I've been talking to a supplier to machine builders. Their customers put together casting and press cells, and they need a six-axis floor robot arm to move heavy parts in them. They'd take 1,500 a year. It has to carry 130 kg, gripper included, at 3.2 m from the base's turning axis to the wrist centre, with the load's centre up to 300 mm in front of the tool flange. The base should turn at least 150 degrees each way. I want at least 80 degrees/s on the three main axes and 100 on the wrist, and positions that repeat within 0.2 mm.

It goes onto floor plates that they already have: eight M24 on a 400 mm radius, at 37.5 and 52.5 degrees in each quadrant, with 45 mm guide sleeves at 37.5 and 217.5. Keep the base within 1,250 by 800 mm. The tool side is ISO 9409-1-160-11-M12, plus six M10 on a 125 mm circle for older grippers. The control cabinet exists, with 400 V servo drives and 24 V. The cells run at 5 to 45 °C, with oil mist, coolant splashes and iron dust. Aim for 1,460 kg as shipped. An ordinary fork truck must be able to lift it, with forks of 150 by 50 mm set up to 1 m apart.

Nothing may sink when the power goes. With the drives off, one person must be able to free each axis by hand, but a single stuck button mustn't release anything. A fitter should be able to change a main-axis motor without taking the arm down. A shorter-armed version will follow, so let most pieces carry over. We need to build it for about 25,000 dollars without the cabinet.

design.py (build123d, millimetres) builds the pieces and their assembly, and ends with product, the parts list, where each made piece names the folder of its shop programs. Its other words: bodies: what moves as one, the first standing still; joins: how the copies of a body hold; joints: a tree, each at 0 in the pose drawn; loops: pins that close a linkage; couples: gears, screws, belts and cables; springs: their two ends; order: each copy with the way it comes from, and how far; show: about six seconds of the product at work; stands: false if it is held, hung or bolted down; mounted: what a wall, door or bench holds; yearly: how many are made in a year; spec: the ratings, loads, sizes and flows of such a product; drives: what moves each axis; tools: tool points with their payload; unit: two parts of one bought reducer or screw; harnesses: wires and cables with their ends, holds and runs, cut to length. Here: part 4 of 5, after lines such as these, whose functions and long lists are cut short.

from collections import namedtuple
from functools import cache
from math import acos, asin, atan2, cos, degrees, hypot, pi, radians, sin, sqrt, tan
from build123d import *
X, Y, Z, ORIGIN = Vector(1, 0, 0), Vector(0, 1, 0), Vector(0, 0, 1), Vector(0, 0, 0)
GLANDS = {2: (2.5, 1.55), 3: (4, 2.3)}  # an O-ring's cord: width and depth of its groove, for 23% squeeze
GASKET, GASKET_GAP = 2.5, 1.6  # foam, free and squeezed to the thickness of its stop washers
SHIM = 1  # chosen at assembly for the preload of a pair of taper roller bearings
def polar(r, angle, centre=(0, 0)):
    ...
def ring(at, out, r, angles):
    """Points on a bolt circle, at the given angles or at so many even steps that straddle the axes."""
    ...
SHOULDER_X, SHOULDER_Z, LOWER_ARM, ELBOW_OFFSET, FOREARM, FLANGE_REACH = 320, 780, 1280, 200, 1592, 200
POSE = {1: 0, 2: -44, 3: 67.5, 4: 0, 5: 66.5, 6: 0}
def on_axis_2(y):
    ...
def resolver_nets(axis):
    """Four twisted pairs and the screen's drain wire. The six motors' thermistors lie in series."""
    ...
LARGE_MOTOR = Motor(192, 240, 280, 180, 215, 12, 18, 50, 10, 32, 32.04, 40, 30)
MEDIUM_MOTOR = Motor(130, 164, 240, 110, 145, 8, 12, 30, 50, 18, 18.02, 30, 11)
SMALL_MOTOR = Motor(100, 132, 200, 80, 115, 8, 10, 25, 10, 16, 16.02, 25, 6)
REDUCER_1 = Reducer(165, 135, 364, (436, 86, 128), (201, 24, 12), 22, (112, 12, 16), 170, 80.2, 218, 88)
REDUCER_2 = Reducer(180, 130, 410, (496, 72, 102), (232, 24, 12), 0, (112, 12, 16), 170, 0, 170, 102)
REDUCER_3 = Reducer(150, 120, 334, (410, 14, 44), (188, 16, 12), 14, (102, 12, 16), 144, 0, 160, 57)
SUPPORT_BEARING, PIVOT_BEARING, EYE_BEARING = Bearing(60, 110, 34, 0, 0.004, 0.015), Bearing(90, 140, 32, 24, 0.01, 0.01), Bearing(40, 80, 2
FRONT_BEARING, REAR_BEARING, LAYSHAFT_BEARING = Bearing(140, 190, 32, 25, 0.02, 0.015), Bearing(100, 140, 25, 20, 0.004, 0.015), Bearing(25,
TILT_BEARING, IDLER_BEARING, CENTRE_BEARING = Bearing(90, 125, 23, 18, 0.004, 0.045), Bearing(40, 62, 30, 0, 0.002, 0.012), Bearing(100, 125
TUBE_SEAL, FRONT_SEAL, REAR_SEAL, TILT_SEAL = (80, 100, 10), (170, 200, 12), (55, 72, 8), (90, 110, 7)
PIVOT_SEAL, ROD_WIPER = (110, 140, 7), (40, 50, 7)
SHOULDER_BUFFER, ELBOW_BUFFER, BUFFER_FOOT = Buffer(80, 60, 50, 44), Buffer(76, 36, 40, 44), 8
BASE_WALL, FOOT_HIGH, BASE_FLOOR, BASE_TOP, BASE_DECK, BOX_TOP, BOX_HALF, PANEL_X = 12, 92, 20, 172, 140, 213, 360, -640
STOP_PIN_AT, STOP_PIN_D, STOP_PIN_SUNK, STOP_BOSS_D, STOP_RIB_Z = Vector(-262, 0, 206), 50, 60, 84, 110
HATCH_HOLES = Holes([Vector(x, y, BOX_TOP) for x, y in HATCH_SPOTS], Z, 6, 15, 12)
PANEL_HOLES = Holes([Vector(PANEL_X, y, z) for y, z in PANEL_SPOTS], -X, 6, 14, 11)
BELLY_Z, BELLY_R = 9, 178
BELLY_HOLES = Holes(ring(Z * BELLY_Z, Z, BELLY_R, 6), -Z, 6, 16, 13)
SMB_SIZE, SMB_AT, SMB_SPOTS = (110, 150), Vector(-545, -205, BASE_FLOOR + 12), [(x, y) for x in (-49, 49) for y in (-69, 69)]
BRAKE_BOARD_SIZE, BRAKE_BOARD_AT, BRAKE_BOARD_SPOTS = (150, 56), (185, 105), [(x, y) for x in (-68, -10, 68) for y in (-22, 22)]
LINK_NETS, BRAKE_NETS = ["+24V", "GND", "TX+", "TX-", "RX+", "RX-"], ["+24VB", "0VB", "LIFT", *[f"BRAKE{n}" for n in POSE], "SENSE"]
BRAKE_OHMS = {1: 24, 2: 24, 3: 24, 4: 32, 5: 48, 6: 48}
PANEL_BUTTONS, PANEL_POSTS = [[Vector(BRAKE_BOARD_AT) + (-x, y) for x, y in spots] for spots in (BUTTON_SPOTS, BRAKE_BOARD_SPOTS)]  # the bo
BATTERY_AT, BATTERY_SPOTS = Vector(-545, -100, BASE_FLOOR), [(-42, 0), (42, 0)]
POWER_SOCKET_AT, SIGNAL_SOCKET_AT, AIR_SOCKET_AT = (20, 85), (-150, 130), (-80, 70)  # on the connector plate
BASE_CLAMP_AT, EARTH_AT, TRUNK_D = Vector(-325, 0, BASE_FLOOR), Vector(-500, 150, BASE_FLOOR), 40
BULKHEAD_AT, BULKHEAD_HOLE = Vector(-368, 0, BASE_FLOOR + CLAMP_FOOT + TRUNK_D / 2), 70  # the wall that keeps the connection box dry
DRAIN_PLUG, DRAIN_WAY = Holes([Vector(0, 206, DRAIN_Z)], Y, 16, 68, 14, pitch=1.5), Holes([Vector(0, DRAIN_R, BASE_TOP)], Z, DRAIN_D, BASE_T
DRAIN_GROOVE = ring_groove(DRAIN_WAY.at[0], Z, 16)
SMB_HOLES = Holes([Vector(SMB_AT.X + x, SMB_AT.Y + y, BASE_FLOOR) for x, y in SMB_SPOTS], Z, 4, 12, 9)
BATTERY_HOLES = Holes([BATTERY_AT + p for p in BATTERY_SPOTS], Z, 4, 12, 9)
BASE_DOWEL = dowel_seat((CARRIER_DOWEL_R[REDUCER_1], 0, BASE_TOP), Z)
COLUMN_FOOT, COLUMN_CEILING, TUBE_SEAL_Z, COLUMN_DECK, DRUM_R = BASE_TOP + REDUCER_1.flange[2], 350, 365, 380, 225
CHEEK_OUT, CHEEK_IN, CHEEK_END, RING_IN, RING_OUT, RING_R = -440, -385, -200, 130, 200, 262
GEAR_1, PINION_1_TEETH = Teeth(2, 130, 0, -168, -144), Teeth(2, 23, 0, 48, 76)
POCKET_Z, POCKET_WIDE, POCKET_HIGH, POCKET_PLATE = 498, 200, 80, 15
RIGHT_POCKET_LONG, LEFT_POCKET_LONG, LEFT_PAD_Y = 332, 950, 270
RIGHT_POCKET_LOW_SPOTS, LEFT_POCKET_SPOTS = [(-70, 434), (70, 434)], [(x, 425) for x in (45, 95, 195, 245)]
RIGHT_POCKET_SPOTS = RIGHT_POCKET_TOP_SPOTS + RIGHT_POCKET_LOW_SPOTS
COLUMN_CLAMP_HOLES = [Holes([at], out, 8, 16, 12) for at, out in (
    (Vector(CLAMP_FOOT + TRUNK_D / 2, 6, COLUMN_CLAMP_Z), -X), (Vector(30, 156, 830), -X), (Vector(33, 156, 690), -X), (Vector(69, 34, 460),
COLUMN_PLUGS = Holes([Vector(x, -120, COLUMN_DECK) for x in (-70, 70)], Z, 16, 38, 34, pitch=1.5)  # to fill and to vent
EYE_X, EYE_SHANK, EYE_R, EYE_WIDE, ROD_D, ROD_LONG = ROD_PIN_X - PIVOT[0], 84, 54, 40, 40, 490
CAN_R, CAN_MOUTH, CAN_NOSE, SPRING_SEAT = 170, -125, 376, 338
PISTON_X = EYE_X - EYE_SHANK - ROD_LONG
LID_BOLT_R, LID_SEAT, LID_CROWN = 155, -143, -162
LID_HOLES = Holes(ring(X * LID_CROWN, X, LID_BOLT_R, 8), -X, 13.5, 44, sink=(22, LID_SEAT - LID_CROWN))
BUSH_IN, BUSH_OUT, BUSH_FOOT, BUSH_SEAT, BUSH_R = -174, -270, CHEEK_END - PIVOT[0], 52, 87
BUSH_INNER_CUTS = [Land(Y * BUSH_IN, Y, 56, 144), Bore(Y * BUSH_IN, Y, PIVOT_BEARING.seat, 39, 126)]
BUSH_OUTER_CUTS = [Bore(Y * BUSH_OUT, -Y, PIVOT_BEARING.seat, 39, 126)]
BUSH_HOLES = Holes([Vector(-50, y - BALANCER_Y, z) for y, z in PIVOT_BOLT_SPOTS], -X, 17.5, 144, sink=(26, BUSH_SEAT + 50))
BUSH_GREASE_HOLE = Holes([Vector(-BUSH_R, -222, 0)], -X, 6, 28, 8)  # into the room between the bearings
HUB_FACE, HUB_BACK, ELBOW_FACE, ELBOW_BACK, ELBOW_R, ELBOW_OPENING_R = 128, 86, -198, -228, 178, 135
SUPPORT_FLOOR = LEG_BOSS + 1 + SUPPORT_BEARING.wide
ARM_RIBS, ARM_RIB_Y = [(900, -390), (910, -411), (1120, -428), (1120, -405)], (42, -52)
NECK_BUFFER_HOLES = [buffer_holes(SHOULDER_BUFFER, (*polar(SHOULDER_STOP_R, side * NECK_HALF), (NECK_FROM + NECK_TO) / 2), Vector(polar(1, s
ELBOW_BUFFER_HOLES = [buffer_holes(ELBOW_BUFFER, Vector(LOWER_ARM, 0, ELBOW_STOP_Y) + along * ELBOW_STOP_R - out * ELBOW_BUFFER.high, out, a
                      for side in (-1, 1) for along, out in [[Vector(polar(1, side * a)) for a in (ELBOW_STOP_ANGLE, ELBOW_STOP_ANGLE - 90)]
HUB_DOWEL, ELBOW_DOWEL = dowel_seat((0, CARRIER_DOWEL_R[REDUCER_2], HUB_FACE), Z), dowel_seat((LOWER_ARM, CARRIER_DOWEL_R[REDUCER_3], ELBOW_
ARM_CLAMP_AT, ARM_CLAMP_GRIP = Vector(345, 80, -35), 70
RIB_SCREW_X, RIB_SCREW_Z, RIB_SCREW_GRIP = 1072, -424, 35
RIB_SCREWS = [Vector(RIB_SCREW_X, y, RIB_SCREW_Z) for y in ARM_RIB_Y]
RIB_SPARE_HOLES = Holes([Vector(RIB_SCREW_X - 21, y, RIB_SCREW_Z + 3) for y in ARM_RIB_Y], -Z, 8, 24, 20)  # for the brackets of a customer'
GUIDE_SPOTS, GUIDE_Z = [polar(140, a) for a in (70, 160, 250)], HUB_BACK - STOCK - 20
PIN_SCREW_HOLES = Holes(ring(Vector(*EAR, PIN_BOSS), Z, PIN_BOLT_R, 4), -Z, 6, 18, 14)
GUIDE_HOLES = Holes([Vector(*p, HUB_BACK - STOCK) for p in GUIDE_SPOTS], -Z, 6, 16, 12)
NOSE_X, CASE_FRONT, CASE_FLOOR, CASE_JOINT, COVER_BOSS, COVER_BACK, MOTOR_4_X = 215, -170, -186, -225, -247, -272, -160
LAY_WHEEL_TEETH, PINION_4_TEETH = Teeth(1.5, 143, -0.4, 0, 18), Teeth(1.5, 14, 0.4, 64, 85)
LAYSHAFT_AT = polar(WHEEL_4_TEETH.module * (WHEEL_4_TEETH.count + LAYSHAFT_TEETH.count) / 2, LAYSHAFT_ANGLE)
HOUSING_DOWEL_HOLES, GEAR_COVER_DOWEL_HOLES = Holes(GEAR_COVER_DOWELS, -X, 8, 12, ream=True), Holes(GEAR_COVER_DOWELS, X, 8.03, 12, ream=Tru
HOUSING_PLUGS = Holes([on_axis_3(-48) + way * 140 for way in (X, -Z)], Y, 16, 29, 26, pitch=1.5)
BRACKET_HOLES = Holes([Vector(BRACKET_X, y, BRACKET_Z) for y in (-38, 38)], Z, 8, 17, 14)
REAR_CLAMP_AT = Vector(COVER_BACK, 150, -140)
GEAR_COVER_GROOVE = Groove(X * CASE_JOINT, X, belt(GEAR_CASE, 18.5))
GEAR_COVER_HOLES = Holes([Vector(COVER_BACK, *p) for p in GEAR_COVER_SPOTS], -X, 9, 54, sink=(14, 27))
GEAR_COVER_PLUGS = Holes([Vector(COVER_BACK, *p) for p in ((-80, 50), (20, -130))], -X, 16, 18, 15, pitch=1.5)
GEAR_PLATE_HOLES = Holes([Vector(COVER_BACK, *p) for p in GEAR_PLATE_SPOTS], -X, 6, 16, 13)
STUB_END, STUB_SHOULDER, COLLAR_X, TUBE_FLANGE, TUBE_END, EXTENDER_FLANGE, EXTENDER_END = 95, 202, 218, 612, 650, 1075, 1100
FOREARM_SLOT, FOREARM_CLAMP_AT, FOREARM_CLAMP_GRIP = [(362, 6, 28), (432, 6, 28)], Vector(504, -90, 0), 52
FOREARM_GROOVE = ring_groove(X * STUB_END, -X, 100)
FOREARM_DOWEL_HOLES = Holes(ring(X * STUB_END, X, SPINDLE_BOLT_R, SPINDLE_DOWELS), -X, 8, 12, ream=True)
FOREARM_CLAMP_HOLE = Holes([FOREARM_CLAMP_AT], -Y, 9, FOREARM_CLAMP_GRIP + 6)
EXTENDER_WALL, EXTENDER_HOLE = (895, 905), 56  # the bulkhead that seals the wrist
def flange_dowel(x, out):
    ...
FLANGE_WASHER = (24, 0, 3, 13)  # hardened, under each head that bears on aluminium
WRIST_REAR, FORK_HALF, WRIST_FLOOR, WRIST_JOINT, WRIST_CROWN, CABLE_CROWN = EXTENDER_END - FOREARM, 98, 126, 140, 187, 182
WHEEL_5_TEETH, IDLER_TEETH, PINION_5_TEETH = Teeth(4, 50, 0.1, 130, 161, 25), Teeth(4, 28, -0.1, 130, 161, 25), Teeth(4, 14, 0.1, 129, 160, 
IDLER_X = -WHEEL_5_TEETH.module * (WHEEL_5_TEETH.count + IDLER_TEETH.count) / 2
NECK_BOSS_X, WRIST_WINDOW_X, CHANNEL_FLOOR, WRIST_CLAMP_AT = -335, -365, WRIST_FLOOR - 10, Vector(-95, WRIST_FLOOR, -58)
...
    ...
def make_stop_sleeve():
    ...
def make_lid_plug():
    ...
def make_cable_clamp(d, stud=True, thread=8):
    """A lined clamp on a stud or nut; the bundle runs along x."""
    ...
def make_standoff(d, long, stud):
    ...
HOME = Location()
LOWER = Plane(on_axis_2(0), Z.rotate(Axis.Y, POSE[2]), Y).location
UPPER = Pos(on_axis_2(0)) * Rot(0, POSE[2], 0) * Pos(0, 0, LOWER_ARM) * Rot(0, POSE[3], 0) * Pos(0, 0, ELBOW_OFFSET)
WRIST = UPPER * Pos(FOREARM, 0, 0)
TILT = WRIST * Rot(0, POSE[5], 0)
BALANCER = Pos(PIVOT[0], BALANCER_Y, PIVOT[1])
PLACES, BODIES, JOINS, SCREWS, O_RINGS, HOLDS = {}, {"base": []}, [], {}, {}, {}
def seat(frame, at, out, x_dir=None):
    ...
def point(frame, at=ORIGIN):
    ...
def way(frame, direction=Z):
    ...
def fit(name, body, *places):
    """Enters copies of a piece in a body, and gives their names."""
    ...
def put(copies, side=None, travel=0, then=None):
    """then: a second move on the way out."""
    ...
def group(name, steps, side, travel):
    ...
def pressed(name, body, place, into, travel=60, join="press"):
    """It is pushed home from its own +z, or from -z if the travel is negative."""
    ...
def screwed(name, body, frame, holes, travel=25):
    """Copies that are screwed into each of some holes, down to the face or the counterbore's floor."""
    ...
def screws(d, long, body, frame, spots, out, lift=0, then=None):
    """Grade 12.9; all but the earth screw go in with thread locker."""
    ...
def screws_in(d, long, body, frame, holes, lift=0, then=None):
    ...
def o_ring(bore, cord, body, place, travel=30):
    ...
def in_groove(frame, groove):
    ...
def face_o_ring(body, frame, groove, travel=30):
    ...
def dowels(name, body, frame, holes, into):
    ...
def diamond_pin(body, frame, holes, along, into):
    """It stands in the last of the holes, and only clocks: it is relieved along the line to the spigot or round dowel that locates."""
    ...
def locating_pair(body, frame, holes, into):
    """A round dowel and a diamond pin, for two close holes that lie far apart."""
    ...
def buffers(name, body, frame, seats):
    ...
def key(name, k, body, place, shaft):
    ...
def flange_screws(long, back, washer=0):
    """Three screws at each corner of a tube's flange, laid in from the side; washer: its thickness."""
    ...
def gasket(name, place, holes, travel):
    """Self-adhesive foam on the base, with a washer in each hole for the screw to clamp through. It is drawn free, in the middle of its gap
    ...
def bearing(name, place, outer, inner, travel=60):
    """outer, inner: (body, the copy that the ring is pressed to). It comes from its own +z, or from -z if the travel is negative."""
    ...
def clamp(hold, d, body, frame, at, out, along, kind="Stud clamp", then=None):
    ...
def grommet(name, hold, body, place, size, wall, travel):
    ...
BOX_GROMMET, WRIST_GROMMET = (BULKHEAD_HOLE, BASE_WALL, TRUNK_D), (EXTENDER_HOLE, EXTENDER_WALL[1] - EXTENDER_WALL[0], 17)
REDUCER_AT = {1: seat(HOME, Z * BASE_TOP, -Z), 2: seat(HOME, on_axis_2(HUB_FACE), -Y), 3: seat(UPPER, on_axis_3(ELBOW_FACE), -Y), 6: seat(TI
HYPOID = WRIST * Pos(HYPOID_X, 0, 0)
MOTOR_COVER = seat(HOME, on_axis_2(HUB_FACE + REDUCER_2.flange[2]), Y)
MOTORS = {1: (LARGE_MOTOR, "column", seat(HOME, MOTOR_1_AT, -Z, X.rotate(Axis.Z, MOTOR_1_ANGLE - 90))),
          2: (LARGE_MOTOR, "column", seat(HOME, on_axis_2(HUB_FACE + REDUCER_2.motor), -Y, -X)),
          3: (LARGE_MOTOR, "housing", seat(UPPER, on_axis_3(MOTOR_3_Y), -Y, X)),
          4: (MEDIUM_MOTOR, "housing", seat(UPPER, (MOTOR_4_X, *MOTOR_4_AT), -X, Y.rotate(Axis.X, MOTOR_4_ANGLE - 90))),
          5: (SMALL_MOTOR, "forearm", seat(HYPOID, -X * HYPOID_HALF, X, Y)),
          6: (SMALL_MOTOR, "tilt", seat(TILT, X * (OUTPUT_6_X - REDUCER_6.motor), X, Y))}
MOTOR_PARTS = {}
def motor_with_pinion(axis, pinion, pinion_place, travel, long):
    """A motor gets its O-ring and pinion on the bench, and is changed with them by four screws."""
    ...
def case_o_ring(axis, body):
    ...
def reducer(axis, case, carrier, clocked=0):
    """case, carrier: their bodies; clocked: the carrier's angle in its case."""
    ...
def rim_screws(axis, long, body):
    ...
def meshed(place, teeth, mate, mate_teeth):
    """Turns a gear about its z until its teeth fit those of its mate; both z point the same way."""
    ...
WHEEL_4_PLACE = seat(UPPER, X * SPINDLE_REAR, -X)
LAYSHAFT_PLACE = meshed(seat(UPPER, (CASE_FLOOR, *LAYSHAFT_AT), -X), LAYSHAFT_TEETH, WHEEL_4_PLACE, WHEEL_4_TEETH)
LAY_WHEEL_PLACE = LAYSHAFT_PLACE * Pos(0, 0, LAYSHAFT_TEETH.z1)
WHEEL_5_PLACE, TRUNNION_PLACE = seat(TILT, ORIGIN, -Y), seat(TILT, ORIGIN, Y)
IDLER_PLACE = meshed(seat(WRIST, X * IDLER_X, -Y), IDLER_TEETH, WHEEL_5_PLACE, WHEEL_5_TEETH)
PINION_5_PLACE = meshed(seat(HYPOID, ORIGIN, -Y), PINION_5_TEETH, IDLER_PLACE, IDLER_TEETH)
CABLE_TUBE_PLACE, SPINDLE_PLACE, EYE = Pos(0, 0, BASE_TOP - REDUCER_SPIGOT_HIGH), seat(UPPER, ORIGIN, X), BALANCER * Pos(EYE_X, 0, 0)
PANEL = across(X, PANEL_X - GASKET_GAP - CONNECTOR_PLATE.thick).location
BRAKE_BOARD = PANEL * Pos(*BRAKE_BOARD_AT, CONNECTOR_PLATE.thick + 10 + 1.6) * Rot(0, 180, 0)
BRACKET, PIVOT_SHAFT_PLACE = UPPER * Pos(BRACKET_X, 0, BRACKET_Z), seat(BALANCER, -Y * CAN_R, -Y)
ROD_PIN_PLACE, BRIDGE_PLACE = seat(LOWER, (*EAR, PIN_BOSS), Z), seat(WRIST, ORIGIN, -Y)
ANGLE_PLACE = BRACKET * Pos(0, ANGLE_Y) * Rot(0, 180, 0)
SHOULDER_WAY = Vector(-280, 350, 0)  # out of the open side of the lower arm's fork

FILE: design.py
# The robot is built with its lower arm upright and its forearm level, and the gearboxes are filled with oil last; the steps stand in the folded pose
AXIS_1_STEPS = [
    put(fit("Base", "base", HOME)),
    diamond_pin("base", HOME, BASE_DOWEL, X, "Base-1"),
    face_o_ring("base", HOME, DRAIN_GROOVE),
    screwed("Oil plug", "base", HOME, DRAIN_PLUG),
    clamp("base", TRUNK_D, "base", HOME, BASE_CLAMP_AT, Z, X, then=Vector(300, 0, 44)),
    *group("column", [
        put(fit("Column", "column", HOME)),
        pressed("Tube seal", "column", seat(HOME, Z * (TUBE_SEAL_Z + TUBE_SEAL[2]), -Z), "Column-1", 90),  # its lip faces the oil, and the cable tube is led through it on a mounting cone
        *group("centre gear", [  # the bearing is pressed on by its inner ring, on the bench; its outer ring is a light push in the column
            put(fit("Reducer 1 input gear", "centre gear", REDUCER_AT[1])),
            bearing("Centre bearing", seat(HOME, Z * (COLUMN_CEILING + CENTRE_BEARING.wide), -Z), ("column", "Column-1"), ("centre gear", "Reducer 1 input gear-1"), -30)], -Z, 100),
        *group("reducer 1", [put(reducer(1, "column", "base")), case_o_ring(1, "column")], -Z, 100),
        rim_screws(1, 45, "column"),
        *[clamp(hold, d, "column", HOME, holes.at[0], holes.out, along)
          for hold, d, along, holes in zip(("column", "cheek", "descent", "post", "shoulder"), (TRUNK_D, 26, 30, 30, 30), (Z, Y, Z, X - Z / 2, X + Z), COLUMN_CLAMP_HOLES)],
        screwed("Oil plug", "column", HOME, COLUMN_PLUGS)], Z, 150),
    screws(16, 60, "base", HOME, ring(Z * BASE_DECK, Z, *REDUCER_1.face[:2]), -Z),
    *group("cable tube", [put(fit("Cable tube", "base", CABLE_TUBE_PLACE)), o_ring(TUBE_SEAL[0], 2, "base", CABLE_TUBE_PLACE * Pos(0, 0, GLANDS[2][0] / 2), 230)], -Z, 400),
    screws_in(6, 16, "base", CABLE_TUBE_PLACE, CABLE_TUBE_HOLES),
    pressed("Stop pin", "base", Pos(STOP_PIN_AT), "Base-1", 40),
    pressed("Stop sleeve", "base", Pos(STOP_PIN_AT), "Stop pin-1", 120),
    *motor_with_pinion(1, "Pinion 1", meshed(MOTORS[1][2], PINION_1_TEETH, REDUCER_AT[1], GEAR_1), 120, 35)]

AXIS_2_STEPS = [
    *group("lower arm", [
        put(fit("Lower arm", "lower arm", LOWER)),
        *group("rod eye", [
            put(fit("Rod eye", "rod", seat(EYE, ORIGIN, -Y))),
            bearing("Eye bearing", seat(EYE, Y * EYE_BEARING.wide / 2, -Y), ("rod", "Rod eye-1"), ("lower arm", "Rod pin-1")),
            pressed("Eye circlip", "rod", seat(EYE, -Y * EYE_BEARING.wide / 2, -Y), "Rod eye-1", 20, "snap"),
            screwed("Grease nipple", "rod", seat(EYE, ORIGIN, -Y), EYE_GREASE_HOLE),
            put(fit("Eye stud", "rod", seat(EYE, X * (28 - EYE_SHANK), X)), -X, 40)], -X, 120),
        put(fit("Rod pin", "lower arm", ROD_PIN_PLACE), -Y, 180),
        screws_in(6, 20, "lower arm", LOWER, PIN_SCREW_HOLES, 8),
        put(fit("Pin sleeve", "lower arm", ROD_PIN_PLACE), Y, 60),
        screws_in(12, 30, "lower arm", ROD_PIN_PLACE, PIN_SLEEVE_HOLE),
        *buffers("Shoulder buffer", "lower arm", LOWER, NECK_BUFFER_HOLES),
        *buffers("Elbow buffer", "lower arm", LOWER, ELBOW_BUFFER_HOLES),
        screws_in(8, 16, "lower arm", LOWER, RIB_SPARE_HOLES),
        clamp("arm foot", 30, "lower arm", LOWER, ARM_CLAMP_AT, -Z, X, "Nut clamp", way(LOWER, -X * 600)),
        screws(8, 80, "lower arm", LOWER, [ARM_CLAMP_AT], Z, ARM_CLAMP_GRIP),
        *[clamp(hold, d, "lower arm", LOWER, (RIB_SCREW_X, y, RIB_SCREW_Z + RIB_SCREW_GRIP), Z, X, "Nut clamp", way(LOWER, X * 450)) for hold, d, y in zip(("arm head", "hose end"), (30, 35), ARM_RIB_Y)],
        screws(8, 45, "lower arm", LOWER, RIB_SCREWS, -Z)], Z, 700),
    diamond_pin("lower arm", LOWER, HUB_DOWEL, Y, "Lower arm-1"),
    put(reducer(2, "column", "lower arm", -POSE[2]), Y, 150),
    case_o_ring(2, "column"),
    screws(16, 70, "lower arm", LOWER, ring(Z * HUB_BACK, Z, *REDUCER_2.face[:2]), -Z, then=way(LOWER, SHOULDER_WAY)),
    screwed("Guide standoff", "lower arm", LOWER, GUIDE_HOLES),
    put(fit("Guide disc", "lower arm", LOWER * Pos(0, 0, GUIDE_Z - GUIDE_DISC.thick)), way(LOWER, SHOULDER_WAY.normalized()), 400),
    screws(6, 12, "lower arm", LOWER, [(*p, GUIDE_Z) for p in GUIDE_SPOTS], -Z, GUIDE_DISC.thick),
    put(fit("Motor cover", "column", MOTOR_COVER), Y, 80),
    screws_in(12, 80, "column", MOTOR_COVER, MOTOR_COVER_HOLES),
    screwed("Oil plug", "column", MOTOR_COVER, MOTOR_COVER_PLUGS),
    *motor_with_pinion(2, "Reducer 2 input gear", REDUCER_AT[2], 80, 35),
    pressed("Support shaft", "column", seat(HOME, on_axis_2(CHEEK_OUT), -Y), "Column-1", 110),
    put(fit("Support cap", "column", seat(HOME, on_axis_2(CHEEK_OUT), -Y)), -Y, 20),
    screws(12, 30, "column", HOME, [on_axis_2(CHEEK_OUT)], -Y, 9)]
AXIS_2_STEPS[0]["steps"].append(bearing("Support bearing", seat(LOWER, Z * SUPPORT_FLOOR, -Z), ("lower arm", "Lower arm-1"), ("column", "Support shaft-1")))

SPRINGS = ("Balancer spring", "Inner spring")
# The lid is shut under a press. Two M16 screws in the lid then push the piston forward and hold the springs: the eye goes on with thread locker, against a key in the piston's screw,
# and with the arm upright the rod pin goes in, or comes out, free of load through the service hole. In the folded pose the eye and its pin stand first
BALANCER_STEPS = [
    *group("balancer", [
        put(fit("Balancer body", "balancer", BALANCER)),
        pressed("Rod bush", "balancer", seat(BALANCER, X * CAN_NOSE, X), "Balancer body-1", 70),
        pressed("Rod wiper", "balancer", seat(BALANCER, X * (CAN_NOSE + ROD_BUSH.inside[0][1]), X), "Rod bush-1", 20),
        put(fit("Pivot shaft", "balancer", PIVOT_SHAFT_PLACE), -Y, 30),
        screws_in(12, 25, "balancer", PIVOT_SHAFT_PLACE, PIVOT_SHAFT_HOLES),
        *[put(fit(name, "balancer", seat(BALANCER, X * PISTON_X, X)), -X, 480) for name in SPRINGS],
        *group("piston", [
            put(fit("Piston rod", "rod", seat(BALANCER, X * PISTON_X, X))),
            put(fit("Piston", "rod", seat(BALANCER, X * PISTON_X, X)), -X, 30),
            {"put": fit("Guide strip", "rod", seat(BALANCER, X * PISTON_X, X)), "in_place": "wound"},
            screws(20, 60, "rod", BALANCER, [X * PISTON_X], -X, -PISTON.start)], -X, 600),
        put(fit("Balancer lid", "balancer", BALANCER), -X, 30),
        screws_in(12, 40, "balancer", BALANCER, LID_HOLES),
        *group("pivot bush", [
            put(fit("Pivot bush", "column", BALANCER)),
            *[bearing("Pivot bearing", seat(BALANCER, bore.at - bore.out * bore.depth, bore.out), ("column", "Pivot bush-1"), ("balancer", "Pivot shaft-1")) for bore in (BUSH_INNER_CUTS[1], BUSH_OUTER_CUTS[0])],
            pressed("Pivot seal", "column", seat(BALANCER, Y * BUSH_IN, -Y), "Pivot bush-1", -20),
            screwed("Grease nipple", "column", BALANCER, BUSH_GREASE_HOLE)], -Y, 110),
        put(fit("Pivot shim", "balancer", PIVOT_SHAFT_PLACE * Pos(0, 0, PIVOT_RETAINER.outside[0][1] - SHIM)), -Y, 30),
        put(fit("Pivot retainer", "balancer", PIVOT_SHAFT_PLACE), -Y, 30),
        screws_in(8, 20, "balancer", PIVOT_SHAFT_PLACE, RETAINER_HOLES),
        pressed("Pivot cap", "column", seat(BALANCER, Y * (BUSH_OUT + 9), -Y), "Pivot bush-1", 30)], -X, 400),
    screws_in(16, 55, "column", BALANCER, BUSH_HOLES, then=-X * 100),
    pressed("Lid plug", "balancer", seat(BALANCER, X * LID_CROWN, -X), "Balancer lid-1", 30, "snap")]

AXIS_3_STEPS = [
    diamond_pin("lower arm", LOWER, ELBOW_DOWEL, Y, "Lower arm-1"),
    *group("elbow", [
        put(fit("Arm housing", "housing", UPPER)),
        *group("reducer 3", [put(reducer(3, "housing", "lower arm", POSE[3])), case_o_ring(3, "housing")], -Y, 130),
        rim_screws(3, 40, "housing"),
        screwed("Oil plug", "housing", UPPER, HOUSING_PLUGS),
        *motor_with_pinion(3, "Reducer 3 input gear", REDUCER_AT[3], 250, 35)], Y, 200),
    screws(16, 55, "lower arm", LOWER, ring((LOWER_ARM, 0, ELBOW_BACK), Z, *REDUCER_3.face[:2]), -Z)]

AXIS_4_STEPS = [
    bearing("Front bearing", seat(UPPER, X * (STUB_SHOULDER - FRONT_BEARING.wide), X), ("housing", "Arm housing-1"), ("forearm", "Forearm-1")),
    pressed("Front seal", "housing", seat(UPPER, X * NOSE_X, -X), "Arm housing-1", -30),
    *group("forearm", [
        put(fit("Forearm", "forearm", UPPER)),
        *dowels("Dowel 8", "forearm", UPPER, flange_dowel(TUBE_END, X), "Forearm-1"),
        put(fit("Nut clamp 40", "forearm", seat(UPPER, FOREARM_CLAMP_AT + Y * FOREARM_CLAMP_GRIP, Y)), way(UPPER, Y), 10, way(UPPER, X * 220)),  # only guides the cables, which twist in it
        put(fit("Clamp plate", "forearm", seat(UPPER, FOREARM_CLAMP_AT, -Y)), -Y, 20),
        screws_in(8, 65, "forearm", UPPER, FOREARM_CLAMP_HOLE, CLAMP_PLATE.thick),
        *dowels("Dowel 8", "forearm", UPPER, FOREARM_DOWEL_HOLES, "Forearm-1"),
        face_o_ring("forearm", UPPER, FOREARM_GROOVE),
        put(fit("Spindle", "forearm", SPINDLE_PLACE), way(UPPER, -X), 30),
        screws(8, 35, "forearm", SPINDLE_PLACE, SPINDLE_HOLES[0].at, -Z, 16)], way(UPPER, X), 450),
    bearing("Rear bearing", seat(UPPER, X * (SPINDLE_REAR + SHIM + REAR_BEARING.wide), -X), ("housing", "Arm housing-1"), ("forearm", "Spindle-1"), 80),
    bearing("Layshaft bearing", LAYSHAFT_PLACE * Pos(0, 0, LAYSHAFT.start), ("housing", "Arm housing-1"), ("layshaft", "Layshaft-1"), 80),
    put(fit("Spindle shim", "forearm", WHEEL_4_PLACE * Pos(0, 0, -SHIM)), way(UPPER, -X), 60),
    *group("wheel 4", [
        put(fit("Wheel 4", "forearm", WHEEL_4_PLACE)),
        *dowels("Dowel 8", "forearm", WHEEL_4_PLACE, WHEEL_4_DOWEL_HOLES, "Wheel 4-1"),
        o_ring(WHEEL_4_SPIGOT, 2, "forearm", seat(WHEEL_4_PLACE, -Z * 1.5, -Z)),
        put(fit("Cable liner", "forearm", WHEEL_4_PLACE), way(UPPER, X), 110)], way(UPPER, -X), 60),
    screws_in(10, 35, "forearm", WHEEL_4_PLACE, WHEEL_4_HOLES),
    *group("layshaft", [
        put(fit("Layshaft", "layshaft", LAYSHAFT_PLACE)),
        pressed("Lay wheel", "layshaft", LAY_WHEEL_PLACE, "Layshaft-1")], way(UPPER, -X), 80),
    bearing("Layshaft bearing", seat(UPPER, (COVER_BOSS, *LAYSHAFT_AT), -X), ("housing", "Gear cover-1"), ("layshaft", "Layshaft-1")),
    *motor_with_pinion(4, "Pinion 4", meshed(MOTORS[4][2], PINION_4_TEETH, LAY_WHEEL_PLACE, LAY_WHEEL_TEETH), 100, 25),
    *locating_pair("housing", UPPER, HOUSING_DOWEL_HOLES, "Arm housing-1"),
    *group("gear cover", [
        put(fit("Gear cover", "housing", UPPER)),
        put(fit("Gear cover cord", "housing", in_groove(UPPER, GEAR_COVER_GROOVE)), way(UPPER, X), 20),
        pressed("Rear seal", "housing", seat(UPPER, X * (COVER_BOSS - REAR_SEAL[2]), X), "Gear cover-1")], way(UPPER, -X), 80),
    screws_in(8, 35, "housing", UPPER, GEAR_COVER_HOLES),
    screwed("Oil plug", "housing", UPPER, GEAR_COVER_PLUGS),
    put(fit("Gear cover plate", "housing", UPPER * across(X, COVER_BACK - GEAR_COVER_PLATE.thick).location), way(UPPER, -X), 20),
    screws_in(6, 12, "housing", UPPER, GEAR_PLATE_HOLES, GEAR_COVER_PLATE.thick),
    clamp("rear", 17, "housing", UPPER, REAR_CLAMP_AT, -X, (0, 1, 1)),
    *group("elbow bracket", [
        put(fit("Elbow bracket", "housing", BRACKET)),
        put(fit("Bracket angle", "housing", ANGLE_PLACE), way(ANGLE_PLACE), 20),
        screws_in(6, 12, "housing", ANGLE_PLACE, ANGLE_SCREW_HOLES)], way(UPPER), 60),
    screws_in(8, 20, "housing", UPPER, BRACKET_HOLES, ELBOW_BRACKET.thick),
    *[clamp(f"elbow {k + 1}", 28, "housing", BRACKET, p, Z, Y) for k, p in enumerate(ELBOW_BRACKET_HOLES.at)]]

TILT_STEPS = [
    put(fit("Tilt housing", "tilt", TILT)),
    *[face_o_ring("tilt", TILT, groove) for groove in TILT_GROOVES.values()],
    *group("drive 6", [put(reducer(6, "tilt", "flange")), case_o_ring(6, "tilt"), *motor_with_pinion(6, "Reducer 6 input gear", REDUCER_AT[6], 40, 25)], way(TILT, X), 260),
    rim_screws(6, 35, "tilt"),
    *group("tilt cap", [put(fit("Tilt cap", "tilt", TILT)), face_o_ring("tilt", TILT, TILT_CAP_GROOVE)], way(TILT, -X), 60),
    screws_in(5, 16, "tilt", TILT, TILT_CAP_HOLES),
    *group("tool flange", [put(fit("Tool flange", "flange", REDUCER_AT[6])), diamond_pin("flange", REDUCER_AT[6], TOOL_FLANGE_DOWEL, X, "Tool flange-1")], way(TILT, X), 20),
    screws_in(10, 35, "flange", REDUCER_AT[6], TOOL_FLANGE_SCREWS)]

WRIST_STEPS = [
    *group("extender", [
        put(fit("Extender", "forearm", UPPER)),
        grommet("Wrist grommet", "extender", "forearm", seat(UPPER, X * EXTENDER_WALL[0], X), WRIST_GROMMET, "Extender-1", 280),
        *dowels("Dowel 8", "forearm", UPPER, flange_dowel(EXTENDER_END, X), "Extender-1")], way(UPPER, X), 30),
    *flange_screws(65, TUBE_FLANGE),
    *group("wrist", [
        put(fit("Wrist housing", "forearm", WRIST)),
        face_o_ring("forearm", WRIST, WRIST_REAR_GROOVE),
        *[pressed("Tilt seal", "forearm", seat(WRIST, out * (FORK_HALF + 0.5), out), "Wrist housing-1") for out in (-Y, Y)],
        *[bearing("Tilt bearing", seat(WRIST, out * (WRIST_FLOOR - 20), out), ("forearm", "Wrist housing-1"), ("tilt", journal)) for out, journal in ((-Y, "Wheel 5-1"), (Y, "Trunnion-1"))],
        *group("tilt", TILT_STEPS, way(WRIST, X), 300),
        *group("wheel 5", [put(fit("Wheel 5", "tilt", WHEEL_5_PLACE)), *dowels("Dowel 8", "tilt", WHEEL_5_PLACE, WHEEL_5_DOWEL_HOLES, "Wheel 5-1")], -Y, 80),
        screws_in(10, 70, "tilt", WHEEL_5_PLACE, WHEEL_5_HOLES),
        *group("trunnion", [put(fit("Trunnion", "tilt", TRUNNION_PLACE)), put(fit("Trunnion shim", "tilt", TRUNNION_PLACE * Pos(0, 0, TRUNNION.outside[0][1] - SHIM)), -Y, 50)], Y, 70),
        screws_in(10, 50, "tilt", TRUNNION_PLACE, TRUNNION_HOLES),
        *locating_pair("forearm", WRIST, HYPOID_DOWEL_HOLES, "Wrist housing-1"),
        *group("gearbox 5", [
            put([*fit("Hypoid case", "forearm", HYPOID), *fit("Hypoid wheel", "pinion 5", PINION_5_PLACE * Rot(-90, 0, 0))]),
            put(fit("Hypoid cord", "forearm", seat(HYPOID, Y * HYPOID_CORD_Y, Y)), Y, 180)], -Y, 200),
        screws_in(10, 30, "forearm", WRIST, HYPOID_HOLES, 10),
        *motor_with_pinion(5, "Hypoid pinion", HYPOID, 240, 25),
        *group("pinion 5", [put(fit("Pinion 5", "pinion 5", PINION_5_PLACE)), key("Pinion key", PINION_KEY, "pinion 5", PINION_5_PLACE, "Pinion 5-1")], -Y, 90),
        pressed("Idler pin", "forearm", BRIDGE_PLACE * Pos(IDLER_X, -IDLER_THROW), "Wrist housing-1", 100),
        put(fit("Idler washer", "forearm", IDLER_PLACE * Pos(0, 0, WRIST_FLOOR)), -Y, 40),
        *group("idler", [put(fit("Idler", "idler", IDLER_PLACE)), bearing("Idler bearing", IDLER_PLACE * Pos(0, 0, IDLER_TEETH.z0 + 0.5), ("idler", "Idler-1"), ("forearm", "Idler pin-1"))], -Y, 50),
        bearing("Pinion bearing", PINION_5_PLACE * Pos(0, 0, BRIDGE_UNDER), ("forearm", "Gear bridge-1"), ("pinion 5", "Pinion 5-1")),
        *dowels("Dowel 8", "forearm", WRIST, LEDGE_DOWEL_HOLES, "Wrist housing-1"),
        put(fit("Gear bridge", "forearm", BRIDGE_PLACE), -Y, 50),
        screws_in(12, 50, "forearm", BRIDGE_PLACE, BRIDGE_HOLES),
        screwed("Set screw", "forearm", BRIDGE_PLACE, BRIDGE_LOCK),
        *group("wrist cover", [put(fit("Wrist cover", "forearm", WRIST)), put(fit("Wrist cover cord", "forearm", in_groove(WRIST, WRIST_COVER_GROOVE)), Y, 20)], -Y, 40),
        screws_in(6, 35, "forearm", WRIST, WRIST_COVER_HOLES),
        screwed("Sealing ring", "forearm", WRIST, WRIST_PLUGS),
        screwed("Collar plug", "forearm", WRIST * Pos(WRIST_PLUGS.out * SEALING_RING[2]), WRIST_PLUGS),
        clamp("trunnion", 9, "tilt", TRUNNION_PLACE, TRUNNION_CLAMP_HOLE.at[0], Z, polar(1, TRUNNION_CLAMP_ANGLE), "Loop clamp"),

        clamp("wrist", 9, "forearm", WRIST, WRIST_CLAMP_AT, Y, X)], way(UPPER, X), 30),
    *flange_screws(55, EXTENDER_FLANGE, FLANGE_WASHER[2])]
JOINS.append(["Pinion 5-1", "Hypoid wheel-1", "press"])

ELECTRIC_STEPS = [
    grommet("Box grommet", "box", "base", seat(HOME, BULKHEAD_AT, X), BOX_GROMMET, "Base-1", 120),
    screwed("Board standoff", "base", HOME, SMB_HOLES, 220),
    put(fit("Measurement board", "base", Pos(SMB_AT)), Z, 200),
    screws_in(4, 6, "base", HOME, SMB_HOLES, 13.6, Z * 200),
    put(fit("Battery", "base", Pos(BATTERY_AT)), Z, 220),
    screws_in(4, 10, "base", HOME, BATTERY_HOLES, 3, Z * 200),
    screws(6, 10, "base", HOME, [EARTH_AT], Z, 1, Z * 200),
    *gasket("Panel gasket", across(X, PANEL_X - (GASKET + GASKET_GAP) / 2).location, PANEL_HOLES, 120),
    *group("connector plate", [
        put(fit("Connector plate", "base", PANEL)),
        put([*fit("Power socket", "base", seat(PANEL, POWER_SOCKET_AT, -Z)), *fit("Signal socket", "base", seat(PANEL, SIGNAL_SOCKET_AT, -Z))], -X, 30),
        screws_in(4, 8, "base", PANEL, SOCKET_HOLES, 4),
        screwed("Air fitting", "base", PANEL, AIR_SOCKET_HOLE),
        put(fit("Bulkhead nut", "base", PANEL * Pos(*AIR_SOCKET_AT, CONNECTOR_PLATE.thick)), X, 20),
        *[pressed("Button boot", "base", seat(PANEL, p, -Z), "Connector plate-1", 15, "snap") for p in PANEL_BUTTONS],
        put(fit("Panel standoff", "base", *[PANEL * Pos(p + Z * CONNECTOR_PLATE.thick) for p in PANEL_POSTS]), X, 20),
        screws(4, 8, "base", PANEL, PANEL_POSTS, -Z),
        put(fit("Brake board", "base", BRAKE_BOARD), X, 30),
        screws(4, 6, "base", BRAKE_BOARD, BRAKE_BOARD_SPOTS, -Z)], -X, 150),
    screws_in(6, 12, "base", HOME, PANEL_HOLES, GASKET_GAP + CONNECTOR_PLATE.thick)]

CLOSING_STEPS = [
    *group("cable cover", [put(fit("Cable cover", "forearm", WRIST)), put(fit("Cable cover cord", "forearm", in_groove(WRIST, CABLE_COVER_GROOVE)), -Y, 20)], Y, 40),
    screws_in(6, 35, "forearm", WRIST, CABLE_COVER_HOLES),
    *gasket("Hatch gasket", Pos(0, 0, BOX_TOP - (GASKET - GASKET_GAP) / 2), HATCH_HOLES, 30),
    put(fit("Base cover", "base", Pos(0, 0, BOX_TOP + GASKET_GAP)), Z, 30),
    screws_in(6, 12, "base", HOME, HATCH_HOLES, GASKET_GAP + BASE_COVER.thick),
    put(fit("Belly plate", "base", Pos(0, 0, BELLY_Z - BELLY_PLATE.thick)), -Z, 30),
    screws_in(6, 12, "base", HOME, BELLY_HOLES, BELLY_PLATE.thick)]
RIGHT_POCKET, LEFT_POCKET = Pos(0, CHEEK_OUT - POCKET_PLATE - POCKET_WIDE / 2, POCKET_Z), Pos(10, LEFT_PAD_Y + POCKET_PLATE + POCKET_WIDE / 2, POCKET_Z)
for hand, tube, face, out, spots in (("Right", RIGHT_POCKET, CHEEK_OUT, -Y, RIGHT_POCKET_SPOTS), ("Left", LEFT_POCKET, LEFT_PAD_Y, Y, LEFT_POCKET_SPOTS)):
    plate = across(Y, max(face, face + out.Y * POCKET_PLATE)).location
    CLOSING_STEPS += group(f"{hand} pocket", [put(fit(f"{hand} pocket plate", "column", plate)), put(fit(f"{hand} pocket", "column", tube), out, 30)], out, 60)
    CLOSING_STEPS.append(screws(16, 45, "column", HOME, [(x, face, z) for x, z in spots], out, POCKET_PLATE))
    JOINS.append([f"{hand} pocket-1", f"{hand} pocket plate-1", "weld"])  # MAG fillets along both corners of the tube
CLOSING_STEPS += [screwed("Pocket washer", "column", RIGHT_POCKET, POCKET_SCREW_HOLES), screwed("Pocket screw", "column", RIGHT_POCKET * Pos(0, 0, POCKET_WASHER[2]), POCKET_SCREW_HOLES)]


# ======== Wiring. The controller's cabinet is left out: everything ends at the connector plate. ========
# Rails   400 V three-phase from each drive in the cabinet, by the power socket. At rated torque, without end: 23 A for axes 1 to 3, 10 A for axis 4, 5 A for axes 5 and 6.
#         PE: each motor has its own core, and the base its own wire and screw.
#         +24VB and LIFT, 5 A from the cabinet's brake supply, fused there at 6.3 A, by the power socket to the brake board; the cabinet's plug bridges the 0VB pins.
#         The stop circuit in the cabinet cuts the drives, and opens LIFT by two contacts in series. By hand a brake lifts only through two transistors in series, each with its own button.
#         SENSE reads back the rail between them. With LIFT open the cabinet feeds it 1 mA and finds 11 V; 24 V is a stuck enable, 1 V a stuck axis, and either bars the next start.
#         +24V, 0.3 A from the cabinet, fused there at 1 A, by the signal socket to the measurement board, which makes 15, 5 and 3.3 V; the 3.6 V battery keeps the turn counts.
# Loads   motor n: its drive, by motor cable n. Brake n: diode Dn, or transistors Q7 and Qn, of the brake board, by the pair in motor cable n.
#         Resolver and thermistor n: plug Jn of the measurement board, by resolver cable n. The air hose is the customer's, parked in a loop at the elbow.
# Screens The motor cables' are clamped in their plugs' shells and at the power socket's frame; the resolver cables' are earthed at the measurement board.
MOTOR_CABLES = {LARGE_MOTOR: (6, 14.5, 23, "M40 6"), MEDIUM_MOTOR: (1.5, 9.5, 10, "M23 6"), SMALL_MOTOR: (0.75, 8, 5, "Mini-Fit 2x3")}  # mm2, diameter, amps, plug
MOTOR_COLOURS, SIGNAL_COLOURS = ("brown", "black", "grey", "green-yellow", "red", "blue"), ("white", "brown", "green", "yellow", "grey", "pink", "blue", "red", "black")
POWER_PINS = {n: (*range(4 * n - 3, 4 * n + 1), 31 + 2 * n, 32 + 2 * n) for n in MOTORS}  # U, V, W, PE and the brake's pair
KEYED, THREADED = {"keyed": "numbered sleeves"}, {"fitted_in_place": True}
ENDS = {"power": {"on": "Connector plate-1", "drawn": "Power socket-1", "by": "heavy-duty 50", "amps": 40, "at": point(PANEL, (*POWER_SOCKET_AT, 14)), "out": X},
        "air": {"on": "Air fitting-1", "by": "fitting", "at": point(PANEL, (*AIR_SOCKET_AT, 14)), "out": X},
        "parked": {"by": "open", "body": "lower arm", "at": point(LOWER, (1300, -170, -520)), "out": way(LOWER, (-0.3, 0.8, 0.5))},
        "earth": {"on": "Screw M6x10-1", "by": "ring M6", "at": EARTH_AT, "out": -Y, "row": Z},  # on a boss that is masked from the paint
        "brakes": {"board": "Brake board-1", "ref": "J1"}}
CABLES = [{"kind": "yellow PU hose 8x6", "d": 8, "from": "air", "to": "parked"}]
WIRES = [[net, f"power.{pin}", f"brakes.{k + 1}", f"0.75 mm2 {'blue' if net == '0VB' else 'red'}", 5 if k < 3 else 0.01 if net == "SENSE" else 1]
         for k, (net, pin) in enumerate(zip(BRAKE_NETS, (45, 46, 47, *[pins[4] for pins in POWER_PINS.values()], 48)))]
WIRES.append(["PE", "power.50", "earth.1", "6 mm2 green-yellow"])
WRIST_ENDS, WRIST_WIRES, WRIST_CABLES, WRIST_HOLDS = {}, [], [], {hold: HOLDS.pop(hold) for hold in ("wrist", "trunnion")}
for n, (m, body, place) in MOTORS.items():
    (mm2, d, amps, power_plug), small = MOTOR_CABLES[m], m is SMALL_MOTOR
    for end, mouth, plug in zip((f"motor {n}", f"resolver {n}"), motor_sockets(m), (power_plug, "Micro-Fit 2x5" if small else "M12 12")):
        ENDS[end] = {"on": MOTOR_PARTS[n]["housing" if small else "cap"], "by": plug, "at": point(place, mouth), "out": way(place, X), "row": way(place), **KEYED, **(THREADED if small else {})}
    ENDS[f"input {n}"] = {"board": "Measurement board-1", "ref": f"J{n}", **KEYED}
    power = [(f"U{n}", amps), (f"V{n}", amps), (f"W{n}", amps), ("PE", 0), (f"BRAKE{n}", 24 / BRAKE_OHMS[n]), ("0VB", 24 / BRAKE_OHMS[n])]
    for kind, across_it, start, pins, end, loads, colours, tail, z in (
            (f"6x{mm2} screened", d, "power", POWER_PINS[n], f"motor {n}", power, MOTOR_COLOURS, "0.75 mm2 flex 600 V", -11),
            ("9x0.14 screened twisted-pair", 5.4, f"input {n}", range(1, 10), f"resolver {n}", [(net, 0.04) for net in resolver_nets(n)], SIGNAL_COLOURS, None, 11)):
        cores = [[net, str(pins[k]), str(k + 1), colour + " 0.75 mm2" * (start == "power" and k > 3), load] for k, ((net, load), colour) in enumerate(zip(loads, colours))]
        CABLES.append({"kind": kind + " torsion robot cable", "d": across_it, "from": start, "to": end, "cores": cores})
        if n == 6:  # from a plug pair under the cable cover, the motor's loose cores and a screened resolver cable go round axis 5 and in through its trunnion
            pair = {"by": ENDS[end]["by"], "body": "forearm", "at": point(WRIST, (-275, 138, z)), "row": way(WRIST), **KEYED, **THREADED}
            WRIST_ENDS.update({end: {**ENDS[end], "after": "@drive 6"}, f"{end} pair": {**pair, "out": way(WRIST, X), "mates": f"Arm.{end}"}})
            if tail:
                WRIST_WIRES += [[net, f"{end} pair.{k + 1}", f"{end}.{k + 1}", f"{tail} {colour}", load] for k, ((net, load), colour) in enumerate(zip(loads, colours))]
            else:
                WRIST_CABLES.append({**CABLES[-1], "from": f"{end} pair"})
            ENDS[end] = {**pair, "out": way(WRIST, -X), "mates": f"Wrist.{end} pair"}
for end in ("motor 5", "resolver 5"):  # their cores are laid flat along the motor
    ENDS[end].update(exit=way(WRIST, -X), row=way(WRIST))
for end in ("motor 2", "resolver 2"):  # angled plugs, whose cables lie along the motor
    ENDS[end].update(exit=-Y, row=Z)
for name, frame, at, along in (("board", HOME, (-515, -70, 120), (0.5, 0.85, 0)), ("sleeve", LOWER, (1190, 62, -330), X),
                               ("drives", UPPER, (190, 235, 30), Z)):
    HOLDS[name] = {"at": point(frame, at), "along": way(frame, along)}


def run(start, long, end, frame=HOME, *points, cover=None):
    """long: the free length; points: where the fitter leads it."""
    via = [start, long, *[point(frame, p) for p in points], end]
    return {"via": via, "cover": cover} if cover else via


RUNS = [
    run("power", 280, "box", cover="ties"), run("air", 295, "box"), run("board", 200, "box"), run("box", 37, "base"), run("power", 220, "earth", HOME, (-560, 45, 70), (-505, 90, 35)),
    run("power", 235, "brakes", HOME, (-570, 60, 120), (-560, 130, 110), cover="ties"),
    *[run(f"input {n}", long, "board") for n, long in zip(MOTORS, (165, 150, 140, 145, 125, 120))],
    run("base", 935, "column", HOME, (-130, 0, 58), (-35, 0, 95), (0, 0, 180), (0, 0, 420)),  # untied, so that each cable twists by itself: 510 lie on the axis, 335 degrees a metre of the 360 that they are bought for
    run("column", 225, "cheek", cover="ties"),
    run("cheek", 450, "motor 1", HOME, (0, 260, 825), (22, 350, 760), (22, 345, 670)), run("cheek", 340, "resolver 1", HOME, (5, 220, 815), (18, 265, 745), (15, 255, 660)),
    *[run("cheek", long, end, HOME, (10, 225, 825), (70, 320, z), (150, 410, z)) for end, long, z in (("motor 2", 435, 804), ("resolver 2", 475, 758))],
    run("column", 275, "descent", HOME, (0, 81, 790), cover="ties"), run("descent", 285, "post", HOME, (2, 115, 560), cover="ties"), run("post", 315, "shoulder", HOME, (200, 25, 455), cover="ties"),
    run("shoulder", 940, "arm foot", HOME, (385, -20, 680), (385, -30, 800), (310, -50, 915), (230, -70, 1000), cover="ties"),  # the air hose goes without its corrugated sleeve here
    run("arm foot", 840, "arm head", LOWER, (480, 50, -170), (700, 20, -270), (900, 35, -335), cover="ties"),
    run("arm head", 125, "sleeve"),
    run("sleeve", 620, "hose end", LOWER, (1300, 68, -355), (1368, 0, -385), (1320, -78, -392), (1230, -80, -378), cover="conduit 29"),
    run("hose end", 620, "parked", LOWER, (1000, -50, -345), (985, -25, -300), (1060, -10, -280), (1180, -10, -340), (1250, -20, -440), (1275, -90, -485)),
    run("arm head", 950, "elbow 1", LOWER, (1180, 45, -375), (1263, 100, -467), (1262, 270, -510), (1255, 390, -340), cover="ties"),
    run("elbow 1", 80, "elbow 2"), run("elbow 2", 170, "elbow 3"), run("elbow 3", 235, "drives", UPPER, (182, 200, 125), cover="ties"),
    *[run("drives", long, end, UPPER, (215, 225, -70), (x, 205, z)) for end, long, x, z in (("motor 3", 520, 340, -160), ("resolver 3", 270, 210, -133))],
    run("drives", 430, "motor 4", UPPER, (185, 290, -110), (120, 350, -190)), run("drives", 350, "resolver 4", UPPER, (175, 260, -90), (105, 295, -165)),
    run("drives", 1030, "rear", UPPER, (235, 245, -130), (215, 245, -280), (100, 220, -370), (-90, 190, -365), (-230, 100, -290), (-299, 95, -200), cover="ties"),
    run("rear", 1560, "extender", UPPER, (-340, 175, -85), (-400, 120, -40), (-385, 35, -10), (-310, 0, 0), (-200, 0, 0), (200, 0, 0), (FOREARM_CLAMP_AT.X, 0, 0)),
    *[run("extender", long, end, WRIST, (-510, 58, z)) for end, long, z in (("motor 5", 340, -8), ("resolver 5", 340, 9))],
    *[run("extender", long, end, WRIST, (-510, 48, z), (-440, 60, 1.4 * z), (-380, 95, 1.3 * z), (-335, 132, 0.7 * z)) for end, long, z in (("motor 6", 450, -24), ("resolver 6", 455, 24))]]
# Between the clamps on the fork and on the trunnion the leads of motor 6 lie in a greased spiral, which axis 5 winds and unwinds. In the trunnion they lie still.
WRIST_SPIRAL = [(450, 72, 148), (405, 73, 148), (360, 73, 149), (315, 73, 151), (270, 73, 153), (225, 73, 156), (180, 72, 159), (135, 66, 160)]  # angle, radius, y
WRIST_RUNS = [run("wrist", 560, "trunnion", seat(WRIST, ORIGIN, Y), *[(*polar(r, a), y) for a, r, y in WRIST_SPIRAL]),
              run("motor 6 pair", 185, "wrist"), run("resolver 6 pair", 195, "wrist"),
              *[run("trunnion", long, end, TRUNNION_PLACE, (10, -20, 155), (-10, -11, 137)) for end, long in (("motor 6", 150), ("resolver 6", 130))]]
HARNESSES = [
    {"name": "Arm", "after": "@connector plate", "ends": ENDS, "holds": HOLDS, "runs": RUNS, "wires": WIRES, "cables": CABLES},
    {"name": "Wrist", "after": WRIST_HOLDS["wrist"]["by"], "ends": WRIST_ENDS, "holds": WRIST_HOLDS, "wires": WRIST_WIRES, "cables": WRIST_CABLES,
     "runs": WRIST_RUNS},
    {"name": "Link", "after": "@connector plate", "runs": [run("socket", 220, "board", HOME, (-585, -190, 140), (-573, -255, 110))],
     "ends": {"socket": {"on": "Connector plate-1", "drawn": "Signal socket-1", "by": "M23 12", "at": point(PANEL, (*SIGNAL_SOCKET_AT, 12)), "out": X}, "board": {"board": "Measurement board-1", "ref": "J7", **KEYED}},
     "cables": [{"kind": "6x0.25 screened twisted-pair cable", "d": 6.1, "from": "socket", "to": "board", "cores": [[net, str(k + 1), str(k + 1), colour, 0.3 if k < 2 else 0.03] for k, (net, colour) in enumerate(zip(LINK_NETS, SIGNAL_COLOURS))]}]},
    {"name": "Battery", "after": "@connector plate", "runs": [run("pack", 255, "board", HOME, (-470, -130, 50), (-475, -230, 75), (-510, -262, 75), cover="twisted")],
     "ends": {"pack": {"on": "Battery-1", "by": "lead", "at": BATTERY_AT + (34, 0, 25), "out": X, "row": Y}, "board": {"board": "Measurement board-1", "ref": "J8"}},
     "wires": [["VBAT", "pack.1", "board.1", "AWG24 red", 0.05], ["GND", "pack.2", "board.2", "AWG24 black", 0.05]]}]

def copies(name, piece):
    return [place * piece for place in PLACES[name]]


if __name__ == "__main__":
    assembly = Compound(children=[
        PLACES["Base"][0] * make_base(),  # Base-1
        *copies("Dowel 8", make_hardened_dowel(8, 20)),  # Dowel 8
        *copies("Diamond pin 8", make_diamond_pin(8, 20)),  # Diamond pin 8
        *copies("Stud clamp 40", make_cable_clamp(40)),  # Stud clamp 40
        PLACES["Column"][0] * make_column(),  # Column-1
        PLACES["Tube seal"][0] * make_shaft_seal(*TUBE_SEAL),  # Tube seal-1
        PLACES["Centre bearing outer ring"][0] * make_outer_ring(CENTRE_BEARING),  # Centre bearing outer ring-1
        PLACES["Centre bearing inner ring"][0] * make_inner_ring(CENTRE_BEARING),  # Centre bearing inner ring-1
        PLACES["Reducer 1 case"][0] * make_reducer_case(REDUCER_1),  # Reducer 1 case-1
        PLACES["Reducer 1 seal"][0] * make_reducer_seal(REDUCER_1),  # Reducer 1 seal-1
        *copies("Reducer 1 bearing", make_reducer_bearing(REDUCER_1)),  # Reducer 1 bearing
        PLACES["Reducer 1 carrier"][0] * make_reducer_carrier(REDUCER_1),  # Reducer 1 carrier-1
        *copies("Reducer 1 disc", make_reducer_disc(REDUCER_1)),  # Reducer 1 disc
        *copies("Reducer 1 crank", make_reducer_crank(REDUCER_1)),  # Reducer 1 crank
        PLACES["Reducer 1 input gear"][0] * make_reducer_input(REDUCER_1),  # Reducer 1 input gear-1
        PLACES["O-ring 359x3"][0] * make_o_ring(359, 3),  # O-ring 359x3-1
        PLACES["Stud clamp 26"][0] * make_cable_clamp(26),  # Stud clamp 26-1
        *copies("Stud clamp 30", make_cable_clamp(30)),  # Stud clamp 30
        *copies("Oil plug", make_oil_plug()),  # Oil plug
        *copies("Sealing ring", plain_ring(*SEALING_RING)),  # Sealing ring
        *copies("Collar plug", make_collar_plug()),  # Collar plug
        PLACES["Cable tube"][0] * make_cable_tube(),  # Cable tube-1
        *copies("O-ring 80x2", make_o_ring(80, 2)),  # O-ring 80x2
        PLACES["Stop pin"][0] * make_stop_pin(),  # Stop pin-1
        PLACES["Stop sleeve"][0] * make_stop_sleeve(),  # Stop sleeve-1
        PLACES["O-ring 16x2"][0] * make_o_ring(16, 2),  # O-ring 16x2-1
        *copies("Large motor housing", make_motor_housing(LARGE_MOTOR)),  # Large motor housing
        *copies("Large motor stator", make_motor_stator(LARGE_MOTOR)),  # Large motor stator
        *copies("Large motor rotor", make_motor_rotor(LARGE_MOTOR)),  # Large motor rotor
        *copies("Large motor brake", make_motor_brake(LARGE_MOTOR)),  # Large motor brake
        *copies("Large motor resolver", make_motor_resolver(LARGE_MOTOR)),  # Large motor resolver
        *copies("Large motor cap", make_motor_cap(LARGE_MOTOR)),  # Large motor cap
        *copies("Large motor bearing", make_motor_bearing(LARGE_MOTOR)),  # Large motor bearing
        *copies("O-ring 184x2", make_o_ring(184, 2)),  # O-ring 184x2
        PLACES["Pinion 1"][0] * make_pinion_1(),  # Pinion 1-1
        PLACES["Lower arm"][0] * make_lower_arm(),  # Lower arm-1
        PLACES["Rod eye"][0] * make_rod_eye(),  # Rod eye-1
        PLACES["Eye bearing outer ring"][0] * make_outer_ring(EYE_BEARING),  # Eye bearing outer ring-1
        PLACES["Eye bearing inner ring"][0] * make_inner_ring(EYE_BEARING),  # Eye bearing inner ring-1
        *copies("Grease nipple", make_grease_nipple()),  # Grease nipple
        PLACES["Eye stud"][0] * plain_ring(24, -65, 0, 0),  # Eye stud-1
        PLACES["Rod pin"][0] * make_rod_pin(),  # Rod pin-1
        PLACES["Pin sleeve"][0] * make_pin_sleeve(),  # Pin sleeve-1
        PLACES["Eye circlip"][0] * make_circlip(EYE_RECESS.d, EYE_CIRCLIP_THICK),  # Eye circlip-1
        *copies("Shoulder buffer", make_buffer(SHOULDER_BUFFER)),  # Shoulder buffer
        *copies("Elbow buffer", make_buffer(ELBOW_BUFFER)),  # Elbow buffer
        *copies("Nut clamp 30", make_cable_clamp(30, stud=False)),  # Nut clamp 30
        PLACES["Nut clamp 35"][0] * make_cable_clamp(35, stud=False),  # Nut clamp 35-1
        PLACES["Reducer 2 case"][0] * make_reducer_case(REDUCER_2),  # Reducer 2 case-1
        PLACES["Reducer 2 seal"][0] * make_reducer_seal(REDUCER_2),  # Reducer 2 seal-1
        *copies("Reducer 2 bearing", make_reducer_bearing(REDUCER_2)),  # Reducer 2 bearing
        PLACES["Reducer 2 carrier"][0] * make_reducer_carrier(REDUCER_2),  # Reducer 2 carrier-1
        *copies("Reducer 2 disc", make_reducer_disc(REDUCER_2)),  # Reducer 2 disc
        *copies("Reducer 2 crank", make_reducer_crank(REDUCER_2)),  # Reducer 2 crank
        PLACES["O-ring 405x3"][0] * make_o_ring(405, 3),  # O-ring 405x3-1
        *copies("Guide standoff", make_standoff(6, 20, 9)),  # Guide standoff
        PLACES["Guide disc"][0] * make_guide_disc(),  # Guide disc-1
        PLACES["Motor cover"][0] * make_motor_cover(),  # Motor cover-1
        PLACES["Reducer 2 input gear"][0] * make_reducer_input(REDUCER_2),  # Reducer 2 input gear-1
        PLACES["Support shaft"][0] * make_support_shaft(),  # Support shaft-1
        PLACES["Support cap"][0] * make_support_cap(),  # Support cap-1
        PLACES["Support bearing outer ring"][0] * make_outer_ring(SUPPORT_BEARING),  # Support bearing outer ring-1
        PLACES["Support bearing inner ring"][0] * make_inner_ring(SUPPORT_BEARING),  # Support bearing inner ring-1
        PLACES["Balancer body"][0] * make_balancer_body(),  # Balancer body-1
        PLACES["Rod bush"][0] * make_rod_bush(),  # Rod bush-1
        PLACES["Rod wiper"][0] * make_wiper(*ROD_WIPER),  # Rod wiper-1
        PLACES["Pivot shaft"][0] * make_pivot_shaft(),  # Pivot shaft-1
        PLACES["Balancer spring"][0] * make_balancer_spring(),  # Balancer spring-1
        PLACES["Inner spring"][0] * make_inner_spring(),  # Inner spring-1
        PLACES["Piston rod"][0] * make_piston_rod(),  # Piston rod-1
        PLACES["Piston"][0] * make_piston(),  # Piston-1
        PLACES["Guide strip"][0] * plain_ring(PISTON_GROOVE[0] + 2 * GUIDE_STRIP, *PISTON_GROOVE[1:], PISTON_GROOVE[0]),  # Guide strip-1
        PLACES["Balancer lid"][0] * make_balancer_lid(),  # Balancer lid-1
        PLACES["Pivot bush"][0] * make_pivot_bush(),  # Pivot bush-1
        *copies("Pivot bearing outer ring", make_outer_ring(PIVOT_BEARING)),  # Pivot bearing outer ring
        *copies("Pivot bearing inner ring", make_inner_ring(PIVOT_BEARING)),  # Pivot bearing inner ring
        PLACES["Pivot seal"][0] * make_shaft_seal(*PIVOT_SEAL),  # Pivot seal-1
        PLACES["Pivot shim"][0] * plain_ring(110, 0, SHIM, 90.1),  # Pivot shim-1
        PLACES["Pivot retainer"][0] * make_pivot_retainer(),  # Pivot retainer-1
        PLACES["Pivot cap"][0] * make_pivot_cap(),  # Pivot cap-1
        PLACES["Lid plug"][0] * make_lid_plug(),  # Lid plug-1
        PLACES["Arm housing"][0] * make_arm_housing(),  # Arm housing-1
        PLACES["Reducer 3 case"][0] * make_reducer_case(REDUCER_3),  # Reducer 3 case-1
        PLACES["Reducer 3 seal"][0] * make_reducer_seal(REDUCER_3),  # Reducer 3 seal-1
        *copies("Reducer 3 bearing", make_reducer_bearing(REDUCER_3)),  # Reducer 3 bearing
        PLACES["Reducer 3 carrier"][0] * make_reducer_carrier(REDUCER_3),  # Reducer 3 carrier-1
        *copies("Reducer 3 disc", make_reducer_disc(REDUCER_3)),  # Reducer 3 disc
        *copies("Reducer 3 crank", make_reducer_crank(REDUCER_3)),  # Reducer 3 crank
        PLACES["O-ring 329x3"][0] * make_o_ring(329, 3),  # O-ring 329x3-1
        PLACES["Reducer 3 input gear"][0] * make_reducer_input(REDUCER_3),  # Reducer 3 input gear-1
        PLACES["Front bearing outer ring"][0] * make_outer_ring(FRONT_BEARING),  # Front bearing outer ring-1
        PLACES["Front bearing inner ring"][0] * make_inner_ring(FRONT_BEARING),  # Front bearing inner ring-1
        PLACES["Front seal"][0] * make_shaft_seal(*FRONT_SEAL),  # Front seal-1
        PLACES["Forearm"][0] * make_forearm(),  # Forearm-1
        PLACES["Nut clamp 40"][0] * make_cable_clamp(40, stud=False),  # Nut clamp 40-1
        PLACES["Clamp plate"][0] * make_clamp_plate(),  # Clamp plate-1
        PLACES["O-ring 100x2"][0] * make_o_ring(100, 2),  # O-ring 100x2-1
        PLACES["Spindle"][0] * make_spindle(),  # Spindle-1
        PLACES["Rear bearing outer ring"][0] * make_outer_ring(REAR_BEARING),  # Rear bearing outer ring-1
        PLACES["Rear bearing inner ring"][0] * make_inner_ring(REAR_BEARING),  # Rear bearing inner ring-1
        *copies("Layshaft bearing outer ring", make_outer_ring(LAYSHAFT_BEARING)),  # Layshaft bearing outer ring
        *copies("Layshaft bearing inner ring", make_inner_ring(LAYSHAFT_BEARING)),  # Layshaft bearing inner ring
        PLACES["Spindle shim"][0] * plain_ring(120, 0, SHIM, 100.1),  # Spindle shim-1
        PLACES["Wheel 4"][0] * make_wheel_4(),  # Wheel 4-1
        PLACES["O-ring 56x2"][0] * make_o_ring(56, 2),  # O-ring 56x2-1
        PLACES["Cable liner"][0] * make_cable_liner(),  # Cable liner-1
        PLACES["Layshaft"][0] * make_layshaft(),  # Layshaft-1
        PLACES["Lay wheel"][0] * make_lay_wheel(),  # Lay wheel-1
        PLACES["Medium motor housing"][0] * make_motor_housing(MEDIUM_MOTOR),  # Medium motor housing-1
        PLACES["Medium motor stator"][0] * make_motor_stator(MEDIUM_MOTOR),  # Medium motor stator-1
        PLACES["Medium motor rotor"][0] * make_motor_rotor(MEDIUM_MOTOR),  # Medium motor rotor-1
        PLACES["Medium motor brake"][0] * make_motor_brake(MEDIUM_MOTOR),  # Medium motor brake-1
        PLACES["Medium motor resolver"][0] * make_motor_resolver(MEDIUM_MOTOR),  # Medium motor resolver-1
        PLACES["Medium motor cap"][0] * make_motor_cap(MEDIUM_MOTOR),  # Medium motor cap-1
        *copies("Medium motor bearing", make_motor_bearing(MEDIUM_MOTOR)),  # Medium motor bearing
        PLACES["O-ring 114x2"][0] * make_o_ring(114, 2),  # O-ring 114x2-1
        PLACES["Pinion 4"][0] * make_pinion_4(),  # Pinion 4-1
        PLACES["Gear cover"][0] * make_gear_cover(),  # Gear cover-1
